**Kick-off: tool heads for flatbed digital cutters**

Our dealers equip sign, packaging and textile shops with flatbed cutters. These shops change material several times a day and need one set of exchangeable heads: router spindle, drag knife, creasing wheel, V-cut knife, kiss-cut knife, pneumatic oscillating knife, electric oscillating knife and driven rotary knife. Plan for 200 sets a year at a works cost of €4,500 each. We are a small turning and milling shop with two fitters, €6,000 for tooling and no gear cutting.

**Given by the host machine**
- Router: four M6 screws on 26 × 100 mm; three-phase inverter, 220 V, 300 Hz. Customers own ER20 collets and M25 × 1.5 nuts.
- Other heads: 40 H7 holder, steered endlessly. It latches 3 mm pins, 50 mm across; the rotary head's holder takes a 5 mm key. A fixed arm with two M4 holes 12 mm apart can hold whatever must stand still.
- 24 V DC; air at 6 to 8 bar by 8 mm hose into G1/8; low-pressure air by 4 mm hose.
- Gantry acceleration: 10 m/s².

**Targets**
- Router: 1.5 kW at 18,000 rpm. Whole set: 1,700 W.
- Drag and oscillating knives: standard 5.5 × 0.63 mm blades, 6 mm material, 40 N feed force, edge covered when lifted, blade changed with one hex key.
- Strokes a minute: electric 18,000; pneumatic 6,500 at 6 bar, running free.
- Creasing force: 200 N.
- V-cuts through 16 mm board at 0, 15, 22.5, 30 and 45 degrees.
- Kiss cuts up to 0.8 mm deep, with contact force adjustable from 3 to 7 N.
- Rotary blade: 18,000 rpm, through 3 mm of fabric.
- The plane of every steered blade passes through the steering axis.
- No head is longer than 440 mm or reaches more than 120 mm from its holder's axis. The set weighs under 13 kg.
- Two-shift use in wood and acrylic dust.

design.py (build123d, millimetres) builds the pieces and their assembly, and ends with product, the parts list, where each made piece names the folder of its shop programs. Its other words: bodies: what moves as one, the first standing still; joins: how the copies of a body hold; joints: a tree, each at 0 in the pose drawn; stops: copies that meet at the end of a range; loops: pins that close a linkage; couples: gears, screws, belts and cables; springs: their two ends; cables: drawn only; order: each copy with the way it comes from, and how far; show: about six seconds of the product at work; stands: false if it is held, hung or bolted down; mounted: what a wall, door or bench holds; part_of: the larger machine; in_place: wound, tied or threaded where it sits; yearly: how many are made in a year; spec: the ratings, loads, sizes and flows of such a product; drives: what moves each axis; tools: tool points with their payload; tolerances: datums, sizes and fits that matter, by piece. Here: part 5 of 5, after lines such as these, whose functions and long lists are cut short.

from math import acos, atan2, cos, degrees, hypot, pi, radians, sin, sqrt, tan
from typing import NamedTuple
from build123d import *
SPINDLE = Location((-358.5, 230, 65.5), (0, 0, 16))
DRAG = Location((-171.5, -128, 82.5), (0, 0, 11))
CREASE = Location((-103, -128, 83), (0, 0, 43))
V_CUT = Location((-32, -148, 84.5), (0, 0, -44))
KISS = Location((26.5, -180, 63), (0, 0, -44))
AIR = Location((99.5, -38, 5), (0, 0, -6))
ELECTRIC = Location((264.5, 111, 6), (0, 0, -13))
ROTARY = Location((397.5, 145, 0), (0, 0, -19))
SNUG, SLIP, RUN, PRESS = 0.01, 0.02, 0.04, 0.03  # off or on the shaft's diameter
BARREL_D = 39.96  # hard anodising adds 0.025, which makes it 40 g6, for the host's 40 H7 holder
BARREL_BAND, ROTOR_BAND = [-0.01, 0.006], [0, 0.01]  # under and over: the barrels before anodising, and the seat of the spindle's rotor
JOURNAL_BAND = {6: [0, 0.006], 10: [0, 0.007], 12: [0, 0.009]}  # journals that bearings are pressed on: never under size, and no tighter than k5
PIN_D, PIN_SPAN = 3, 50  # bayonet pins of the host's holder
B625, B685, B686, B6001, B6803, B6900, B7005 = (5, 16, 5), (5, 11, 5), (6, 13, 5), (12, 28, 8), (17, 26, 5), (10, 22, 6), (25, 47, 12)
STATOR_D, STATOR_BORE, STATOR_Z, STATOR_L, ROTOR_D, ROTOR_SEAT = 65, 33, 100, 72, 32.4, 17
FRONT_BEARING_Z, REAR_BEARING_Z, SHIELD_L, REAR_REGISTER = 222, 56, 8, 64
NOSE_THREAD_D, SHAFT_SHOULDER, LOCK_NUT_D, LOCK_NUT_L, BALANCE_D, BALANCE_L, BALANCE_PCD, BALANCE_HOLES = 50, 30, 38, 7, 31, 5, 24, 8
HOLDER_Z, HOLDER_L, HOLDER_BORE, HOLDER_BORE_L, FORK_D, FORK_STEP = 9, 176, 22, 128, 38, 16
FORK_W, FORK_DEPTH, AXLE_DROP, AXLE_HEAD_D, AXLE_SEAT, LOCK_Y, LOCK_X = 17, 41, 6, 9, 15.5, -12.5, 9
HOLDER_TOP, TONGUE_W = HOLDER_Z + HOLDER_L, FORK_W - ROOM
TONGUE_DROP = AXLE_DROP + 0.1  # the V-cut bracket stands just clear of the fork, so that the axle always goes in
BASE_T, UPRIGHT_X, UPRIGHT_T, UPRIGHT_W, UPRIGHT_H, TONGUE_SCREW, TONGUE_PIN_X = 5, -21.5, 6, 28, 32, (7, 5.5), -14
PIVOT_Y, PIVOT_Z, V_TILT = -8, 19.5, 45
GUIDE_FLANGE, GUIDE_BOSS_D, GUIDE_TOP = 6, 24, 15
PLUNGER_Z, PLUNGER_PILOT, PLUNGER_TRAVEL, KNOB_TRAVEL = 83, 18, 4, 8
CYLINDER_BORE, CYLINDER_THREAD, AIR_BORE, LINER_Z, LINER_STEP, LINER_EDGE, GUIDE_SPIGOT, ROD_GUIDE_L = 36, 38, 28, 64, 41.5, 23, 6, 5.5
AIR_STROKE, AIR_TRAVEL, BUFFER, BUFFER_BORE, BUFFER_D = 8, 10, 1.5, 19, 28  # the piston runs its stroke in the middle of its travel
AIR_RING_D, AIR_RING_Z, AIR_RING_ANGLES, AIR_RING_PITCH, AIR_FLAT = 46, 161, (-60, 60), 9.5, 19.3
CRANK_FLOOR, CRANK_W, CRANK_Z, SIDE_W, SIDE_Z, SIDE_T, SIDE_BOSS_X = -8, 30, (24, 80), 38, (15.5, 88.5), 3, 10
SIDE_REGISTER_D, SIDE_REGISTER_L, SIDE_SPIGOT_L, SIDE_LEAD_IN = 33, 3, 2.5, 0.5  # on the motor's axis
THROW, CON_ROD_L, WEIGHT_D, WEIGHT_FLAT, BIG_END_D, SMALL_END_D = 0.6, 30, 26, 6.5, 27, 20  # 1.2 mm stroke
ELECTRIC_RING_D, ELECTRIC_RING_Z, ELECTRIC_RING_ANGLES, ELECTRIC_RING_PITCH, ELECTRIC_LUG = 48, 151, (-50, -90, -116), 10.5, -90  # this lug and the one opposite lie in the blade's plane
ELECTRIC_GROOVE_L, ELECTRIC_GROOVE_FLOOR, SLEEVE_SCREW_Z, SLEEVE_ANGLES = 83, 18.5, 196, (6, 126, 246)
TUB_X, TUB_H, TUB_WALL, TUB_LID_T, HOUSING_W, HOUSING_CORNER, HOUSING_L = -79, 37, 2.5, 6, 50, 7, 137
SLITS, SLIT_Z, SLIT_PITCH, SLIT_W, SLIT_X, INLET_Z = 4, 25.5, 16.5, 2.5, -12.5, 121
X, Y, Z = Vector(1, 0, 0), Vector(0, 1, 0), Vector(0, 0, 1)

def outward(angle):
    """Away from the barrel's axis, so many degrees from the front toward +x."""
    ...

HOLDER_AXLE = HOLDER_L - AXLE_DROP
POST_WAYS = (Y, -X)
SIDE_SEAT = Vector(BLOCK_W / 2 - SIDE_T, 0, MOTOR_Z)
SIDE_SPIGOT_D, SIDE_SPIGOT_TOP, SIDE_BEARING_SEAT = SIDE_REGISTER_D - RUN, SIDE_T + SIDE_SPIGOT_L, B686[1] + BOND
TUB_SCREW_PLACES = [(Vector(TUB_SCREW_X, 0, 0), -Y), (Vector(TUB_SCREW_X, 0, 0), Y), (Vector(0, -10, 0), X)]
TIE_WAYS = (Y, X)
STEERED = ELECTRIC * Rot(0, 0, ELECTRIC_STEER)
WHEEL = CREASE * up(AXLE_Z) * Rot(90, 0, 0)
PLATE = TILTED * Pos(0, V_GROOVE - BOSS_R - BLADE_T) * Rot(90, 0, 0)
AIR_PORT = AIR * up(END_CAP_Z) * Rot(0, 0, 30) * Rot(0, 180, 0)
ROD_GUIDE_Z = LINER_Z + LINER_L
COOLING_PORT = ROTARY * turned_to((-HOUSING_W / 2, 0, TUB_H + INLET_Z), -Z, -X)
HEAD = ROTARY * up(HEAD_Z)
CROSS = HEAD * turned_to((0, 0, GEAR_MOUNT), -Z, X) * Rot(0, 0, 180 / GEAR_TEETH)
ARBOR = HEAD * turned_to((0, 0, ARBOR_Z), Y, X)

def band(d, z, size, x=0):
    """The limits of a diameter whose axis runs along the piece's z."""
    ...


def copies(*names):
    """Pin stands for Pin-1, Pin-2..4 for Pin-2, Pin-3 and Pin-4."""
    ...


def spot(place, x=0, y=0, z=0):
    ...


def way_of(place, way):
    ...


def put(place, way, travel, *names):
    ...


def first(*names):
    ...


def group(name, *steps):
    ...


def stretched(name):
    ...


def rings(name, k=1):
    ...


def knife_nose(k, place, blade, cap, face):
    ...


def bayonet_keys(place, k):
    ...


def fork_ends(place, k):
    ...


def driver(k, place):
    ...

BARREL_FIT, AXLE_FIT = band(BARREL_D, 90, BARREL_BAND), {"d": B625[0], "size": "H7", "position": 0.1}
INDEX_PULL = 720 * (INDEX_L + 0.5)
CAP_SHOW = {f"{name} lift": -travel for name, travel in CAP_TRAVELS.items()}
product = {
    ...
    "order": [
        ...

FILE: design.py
        # the rotor is skimmed on its shaft and balanced in two planes with the fan on, before it gets its bearings
        group("spindle rotor", first("Spindle shaft"), put(SPINDLE, -Z, 160, "Balance ring-2"), put(SPINDLE, -Z, 155, "Rotor"), put(SPINDLE, -Z, 80, "Balance ring-1"),
              put(SPINDLE, Z, 80, *rings("Front bearing", 1)), put(SPINDLE, Z, 70, *rings("Front bearing", 2)), put(SPINDLE, Z, 55, "Lock nut"), put(SPINDLE, -Z, 45, *rings("Rear bearing"))),
        put(SPINDLE, Z, 240, "@spindle rotor"), put(SPINDLE, Z, 55, "Nose cap"),
        group("rear shield", first("Rear shield"), put(SPINDLE, Z, 15, "Wave spring")), put(SPINDLE, -Z, 45, "@rear shield"), put(SPINDLE, -Z, 40, "Shield screw-1..4"),
        put(SPINDLE, -Z, 20, "Fan"), put(SPINDLE, -Z, 10, "Fan washer"), put(SPINDLE, -Z, 15, "Fan screw"), put(SPINDLE, -Z, 40, "Fan cover"), put(SPINDLE, -Z, 65, "Cover screw-1..4"),
        put(SPINDLE, -X, 20, "Lead grommet", "Terminal block", "Earth washer"), put(SPINDLE, -X, 20, "Earth tag"),
        put(SPINDLE, -X, 25, "Terminal screw-1..2", "Earth screw", "Bonding screw"), put(SPINDLE, -X, 20, "Box gasket"),
        group("terminal box", first("Terminal box"), put(SPINDLE, -Z, 15, "Spindle socket"), {"put": copies("Spindle socket nut"), "path": [way_of(SPINDLE, Z * 7), way_of(SPINDLE, X * 35)]}),
        put(SPINDLE, -X, 25, "@terminal box"), put(SPINDLE, -X, 45, "Box screw-1..4"),
        group("collet", first("Collet nut"), put(SPINDLE, -Z, 25, "Collet")), put(SPINDLE, Z, 35, "@collet"),
        # drag knife
        put(DRAG, Z, 20, "Drag barrel"), put(DRAG, X, 12, "Cross pin-1"), put(DRAG, -X, 12, "Cross pin-2"), put(DRAG, Z, 45, "Rod support"), put(DRAG, Z, 155, "Drag rod"),
        put(DRAG, Y, 20, "Rod lock screw"), put(DRAG, -Z, 25, "Drag knob"),
        *knife_nose(1, DRAG, "Blade-1", "Drag cap", "Drag glide face"),
        # creasing wheel
        put(CREASE, Z, 20, "Crease holder"),
        group("wheel", first("Creasing wheel"), put(WHEEL, Z, 15, *rings("Wheel bearing", 1)), put(WHEEL, Z, 10, *rings("Wheel bearing", 2)), put(WHEEL, -Z, 8, "Wheel spacer-1"), put(WHEEL, Z, 8, "Wheel spacer-2")),
        put(CREASE, Z, 40, "@wheel"), *fork_ends(CREASE, 1),
        # V-cut knife
        put(V_CUT, Z, 20, "V holder"),
        group("V head", first("Tongue"), put(V_CUT, Z, 10, "Bracket dowel"), put(V_CUT, Z, 10, "V bracket"), put(V_CUT, Z, 35, "Bracket screw-1..4"), put(V_CUT, -X, 12, "Stop pin"),
              put(V_CUT, X, 45, "Tilting block"), put(V_CUT, X, 50, "Pivot screw"), put(V_CUT, -X, 15, "Index screw"),
              put(PLATE, Z, 10, "V blade"), put(PLATE, Z, 10, "Clamp plate"), put(PLATE, Z, 15, "Plate screw-1..2")),
        put(V_CUT, Z, 45, "@V head"), *fork_ends(V_CUT, 2), put(V_CUT, X, 25, "Tongue screw"),
        # kiss-cut knife
        put(KISS, Z, 20, "Kiss barrel"), put(KISS, -Z, 25, "Knob nut"), stretched("Knob ring"), put(KISS, -Z, 25, "Kiss knob"), put(KISS, Z, 135, "Force spring"),
        group("plunger", first("Plunger"), put(KISS, Z, 15, "Blade socket"), put(KISS, Y, 10, "Socket screw")),
        group("plunger guide", first("Plunger guide"), put(KISS, Z, 15, "Guide bush-1"), put(KISS, -Z, 15, "Guide bush-2"), put(KISS, Z, 130, "@plunger"), put(KISS, Y, 20, "Plunger key")),
        put(KISS, Z, 115, "@plunger guide"), put(KISS, Y, 12, "Guide lock screw"), put(KISS, Z, 25, "Kiss blade"), put(KISS, Y, 20, "Kiss blade screw"),
        put(KISS, Z, 55, "Glide shoe"), put(KISS, X, 15, "Side screw"), *bayonet_keys(KISS, 5),
        # pneumatic knife
        put(AIR, Z, 20, "Air barrel"), put(AIR, Z, 50, "Guide bush-3"), put(AIR, Z, 40, "Wiper-1"),
        put(AIR, Z, 160, "Air ring"), *[put(AIR, outward(a), 12, f"Air ring screw-{k + 1}") for k, a in enumerate(AIR_RING_ANGLES)], put(AIR, -Z, 15, "Cylinder"),
        group("rod guide", first("Rod guide"), stretched("Cylinder seal-2"), stretched("Guide seal"), put(AIR, -Z, 8, "Front buffer")), put(AIR, -Z, 105, "@rod guide"),
        group("piston", first("Piston"), stretched("Piston seal"), stretched("Glide ring"), stretched("Rear buffer"), put(AIR, Z, 20, "Air rod")), put(AIR, -Z, 275, "@piston"), put(AIR, Y, 20, "Rod key-1"), put(AIR, -Z, 100, "Liner"),
        group("end cap", first("End cap"), stretched("Cylinder seal-1"), stretched("Liner seal"), put(AIR, Z, 8, "Silencer")), put(AIR, -Z, 35, "@end cap"),
        put(AIR, -Z, 12, "Air elbow stud", "Air elbow body", "Air elbow collet"), *knife_nose(2, AIR, "Blade-2", "Air cap", "Air glide face"),
        # electric knife
        put(ELECTRIC, Z, 20, "Crank block"), put(ELECTRIC, -X, 35, "Knife motor case", "Knife motor rotor"), put(ELECTRIC, X, 45, "Knife motor screw-1..4"),
        group("crank", first("Connecting rod"), put(ELECTRIC, X, 8, *rings("Small end bearing")), put(ELECTRIC, X, 8, *rings("Big end bearing")), put(ELECTRIC, X, 10, "Eccentric"),
              put(ELECTRIC, X, 10, *rings("Outer bearing"))),  # pressed on the bench, with the eccentric's hub on the anvil
        put(ELECTRIC, X, 30, "@crank"), {"put": copies("Eccentric screw"), "path": [way_of(ELECTRIC, Z * 11.5), way_of(ELECTRIC, X * 25)]},
        group("electric rod", first("Electric rod"), put(ELECTRIC, -Z, 20, *rings("Rod bearing", 2)), put(ELECTRIC, -Z, 15, *rings("Rod bearing", 1)), put(ELECTRIC, -Z, 8, "Rod nut"),
              put(ELECTRIC, -Z, 25, "Crosshead"), put(ELECTRIC, Z, 180, "Cup nut")),
        group("swivel sleeve", first("Swivel sleeve"), put(ELECTRIC, -Z, 8, *rings("Swivel bearing", 1)), put(ELECTRIC, Z, 8, *rings("Swivel bearing", 2))),
        group("swivel post", first("Swivel post"), put(ELECTRIC, -Z, 30, "Guide bush-5"), put(ELECTRIC, Z, 55, "@swivel sleeve"), put(ELECTRIC, Z, 10, "Swivel nut-1"),
              put(ELECTRIC, -Z, 185, "@electric rod")),
        put(ELECTRIC, Z, 40, "@swivel post"), *[put(ELECTRIC, way, 14, f"Post screw-{k + 1}") for k, way in enumerate(POST_WAYS)], put(ELECTRIC, X, 35, "Wrist screw"),
        group("electric barrel", first("Electric barrel"), put(ELECTRIC, Z, 40, "Guide bush-4"), put(ELECTRIC, Z, 30, "Wiper-2"), put(ELECTRIC, -Z, 35, "Electric ring"),
              *[put(STEERED, outward(a), 12, name) for a, name in zip(ELECTRIC_RING_ANGLES, ("Ring index screw", "Ring key screw", "Ring clamp screw"))]),
        put(ELECTRIC, Z, 175, "@electric barrel"), *[put(STEERED, outward(a), 15, f"Sleeve screw-{k + 1}") for k, a in enumerate(SLEEVE_ANGLES)], put(STEERED, Y, 20, "Rod key-2"),
        put(ELECTRIC, X, 15, "Side cover"), put(ELECTRIC, X, 12, "Side cover screw-1..4"),
        put(ELECTRIC, -Z, 10, "Foot"), put(ELECTRIC, -Z, 25, "Foot screw-1..3"), *driver(1, ELECTRIC),
        group("case back", first("Case back"), put(ELECTRIC, Y, 12, "Power socket-1"), put(ELECTRIC, -Y, 25, "Power socket nut-1")),
        put(ELECTRIC, Y, 25, "@case back"), put(ELECTRIC, Y, 12, "Case screw-3..4"), put(ELECTRIC, -Y, 25, "Case front"), put(ELECTRIC, -Y, 12, "Case screw-1..2"),
        put(ELECTRIC, -X, 30, "Shaft cover"), put(ELECTRIC, -Y, 12, "Shaft cover screw"),
        *knife_nose(3, STEERED, "Long blade", "Electric cap", "Tall glide face"),
        # rotary knife
        put(ROTARY, Z, 20, "Rotary barrel"), put(ROTARY, -Y, 8, "Lug key"), put(ROTARY, -Z, 42, *rings("Shaft bearing", 1)),
        group("swivel collar", first("Swivel collar"), put(ROTARY, Z, 8, *rings("Swivel bearing", 3)), put(ROTARY, -Z, 8, *rings("Swivel bearing", 4))),
        put(ROTARY, -Z, 40, "@swivel collar"), put(ROTARY, -Z, 10, "Swivel nut-2"),
        group("drive shaft", first("Drive shaft"), put(ROTARY, Y, 10, "Drive pin")), put(ROTARY, Z, 185, "@drive shaft"), put(ROTARY, -Z, 18, "Coupling"), put(ROTARY, Y, 12, "Coupling screw-2"),
        group("rotary motor", first("Motor ring"), put(ROTARY, -Z, 25, "Rotary motor case", "Rotary motor rotor"), put(ROTARY, Z, 70, "Rotary motor screw-1..4")),
        put(ROTARY, -Z, 55, "@rotary motor"), put(ROTARY, Y, 25, "Coupling screw-1"), put(ROTARY, -Z, 126, "Motor housing"),
        *[put(ROTARY, way, 20, f"Housing screw-{k + 1}") for k, way in enumerate(TIE_WAYS)], put(ROTARY, -X, 10, "Cooling elbow stud", "Cooling elbow body", "Cooling elbow collet"),
        put(ROTARY, -Z, 10, "Box lid"), put(ROTARY, -Z, 15, "Lid screw-1..4"), *driver(2, ROTARY),
        group("driver box", first("Driver box"), put(ROTARY, Y, 12, "Power socket-2"), {"put": copies("Power socket nut-2"), "path": [way_of(ROTARY, -Y * 10), way_of(ROTARY, Z * 35)]}),
        put(ROTARY, -Z, 32, "@driver box"), *[put(ROTARY, way, 12, f"Driver box screw-{k + 1}") for k, (_, way) in enumerate(TUB_SCREW_PLACES)],
        group("cross shaft", first("Cross shaft"), put(CROSS, -Z, 12, "Gear shim-2"), put(CROSS, Z, 20, *rings("Shaft bearing", 3)), put(CROSS, Z, 15, *rings("Shaft bearing", 4))),
        group("head", first("Rotary head"), put(HEAD, -Z, 28, "Driven gear"), put(CROSS, Z, 28, "@cross shaft"), put(CROSS, X, 25, "Gear screw-2"),
              put(ARBOR, Z, 25, *rings("Shaft bearing", 5)), put(ARBOR, Z, 20, "Arbor spacer"), put(ARBOR, Z, 10, *rings("Shaft bearing", 6)), put(ARBOR, -Z, 60, "Arbor"),
              put(ARBOR, Z, 10, "Flanged pulley", "Plain pulley"), {"put": copies("Belt"), "in_place": "wound"},  # looped round the flanged one, slid onto the plain one
              put(ARBOR, Z, 10, "Belt cover"), put(ARBOR, Z, 15, "Belt cover screw-1..2"), put(HEAD, -Y, 12, "Grease plug-1..2")),
        group("head drive", first("Neck"), put(HEAD, Z, 10, *rings("Shaft bearing", 2)), put(HEAD, -Z, 10, *rings("Shaft bearing", 7)), put(HEAD, -Z, 35, "Pinion shaft"),
              put(HEAD, Z, 15, "Gear shim-1"), put(HEAD, Z, 15, "Driving gear"), put(HEAD, Y, 25, "Gear screw-1"), put(HEAD, Z, 20, "@head"), put(HEAD, -Z, 30, "Head screw-1..3")),
        # the head plugs on last, as it does each time that the barrel has gone into the holder
        put(ROTARY, Z, 32, "@head drive"), put(ROTARY, -Y, 15, "Neck screw"),
        put(ARBOR, -Z, 30, "Blade flange"), put(ARBOR, -Z, 25, "Rotary blade"), put(ARBOR, -Z, 25, "Blade nut"),
    ],
    "show": [
        {"move": {"spindle": 720, "creasing wheel": 180, "knife motor": 720, "rotary motor": -720, "index": INDEX_PULL, "kiss force": 1440, **CAP_SHOW}, "seconds": 1.2, "steady": True},
        *[{"move": {"spindle": 720 + 300 * k, "creasing wheel": 180 + 75 * k, "knife motor": 720 + 360 * k, "rotary motor": -720 - 300 * k, "air stroke": 1 + AIR_STROKE * (k % 2),
                    "electric steering": 45 * k, "rotary steering": 45 * k, "V tilt": V_TILT * (1 - abs(k - 4) / 4), "kiss plunger": -PLUNGER_TRAVEL * (k // 2 % 2)}, "seconds": 0.45, "steady": True} for k in range(1, 9)],
        {"move": {"spindle": 3960, "creasing wheel": 1080, "knife motor": 4320, "rotary motor": -3960, "air stroke": 0, "index": 0, "kiss force": 0, **dict.fromkeys(CAP_SHOW, 0)}, "seconds": 1.2, "steady": True},
    ],
    "tolerances": {
        # what goes into the host's holder; the axle's hole in fork and tongue, from their front faces
        **{name: {"features": [BARREL_FIT]} for name in ("Drag barrel", "Kiss barrel", "Air barrel", "Electric barrel", "Rotary barrel")},
        **{name: {"datums": [[0, LOCK_Y, HOLDER_L], [0, 0, HOLDER_BORE_L / 2], [0, -LOCK_Y, HOLDER_AXLE]],
                  "features": [BARREL_FIT, {"at": [0, -LOCK_Y, HOLDER_AXLE], **AXLE_FIT}]} for name in ("Crease holder", "V holder")},
        "Plunger guide": {"features": [band(BARREL_D, GUIDE_FLANGE / 2, "h8")]},
        "Tongue": {"datums": [[0, 0, 0], [TONGUE_PIN_X, 0, -PIN_D], [0, TONGUE_W / 2, -FORK_DEPTH / 2]], "features": [{"at": [0, TONGUE_W / 4, -TONGUE_DROP], **AXLE_FIT}]},
        # seats that must stay tight when hot and at 18,000 rpm
        "Spindle shaft": {"features": [band(B6001[0], REAR_BEARING_Z + B6001[2] / 2, JOURNAL_BAND[B6001[0]]), band(ROTOR_SEAT + PRESS, STATOR_Z + STATOR_L / 2, ROTOR_BAND),
                                       band(B7005[0], FRONT_BEARING_Z + B7005[2] / 2, "js5")]},
        "Balance ring": {"features": [band(ROTOR_SEAT, BALANCE_L / 2, "H6")]},
        "Eccentric": {"features": [band(B6900[0], 0, JOURNAL_BAND[B6900[0]], x=THROW), band(B686[0], SIDE_BOSS_X + B686[2] / 2, JOURNAL_BAND[B686[0]])]},
        # the register that puts the eccentric's outer bearing in line with the motor
        "Crank block": {"features": [{"at": list(SIDE_SEAT - X * SIDE_REGISTER_L / 2), "d": SIDE_REGISTER_D, "size": "H7", "position": 0.02}]},
        "Side cover": {"features": [{"at": [SIDE_SPIGOT_D / 2, 0, SIDE_T + 1], "size": "js8", "position": 0.02}]},
    },
    "stands": False,
    "part_of": "flatbed digital cutter",
    "mounted": copies("Spindle body", "Drag barrel", "Crease holder", "V holder", "Kiss barrel", "Air barrel", "Electric barrel", "Rotary barrel"),
    "spec": {
        "grams": 10000,
        "volts": 220, "watts": 1700,
        "mates": [["End cap-1", "G1/8"], ["Spindle shaft-1", "M25x1.5"]],
        "flows": [
            {"of": "air", "bar": 8, "in": spot(AIR_PORT, 20, 0, 20.5), "out": spot(AIR, 7, 0, ROD_GUIDE_Z - GUIDE_SPIGOT - 1), "open": {"air stroke": AIR_STROKE}, "shut": {"air stroke": 0}, "bore": 1},
            {"of": "air", "bar": 0.2, "in": spot(COOLING_PORT, 13, 0, 16.5), "out": spot(ROTARY, -22, 0, TUB_H + SLIT_Z), "bore": 1.4},
        ],
        "loads": [{"on": "Creasing wheel-1", "newtons": 200, "way": [0, 0, -1]}, {"in": "Cylinder-1", "bar": 8}],
    },
}
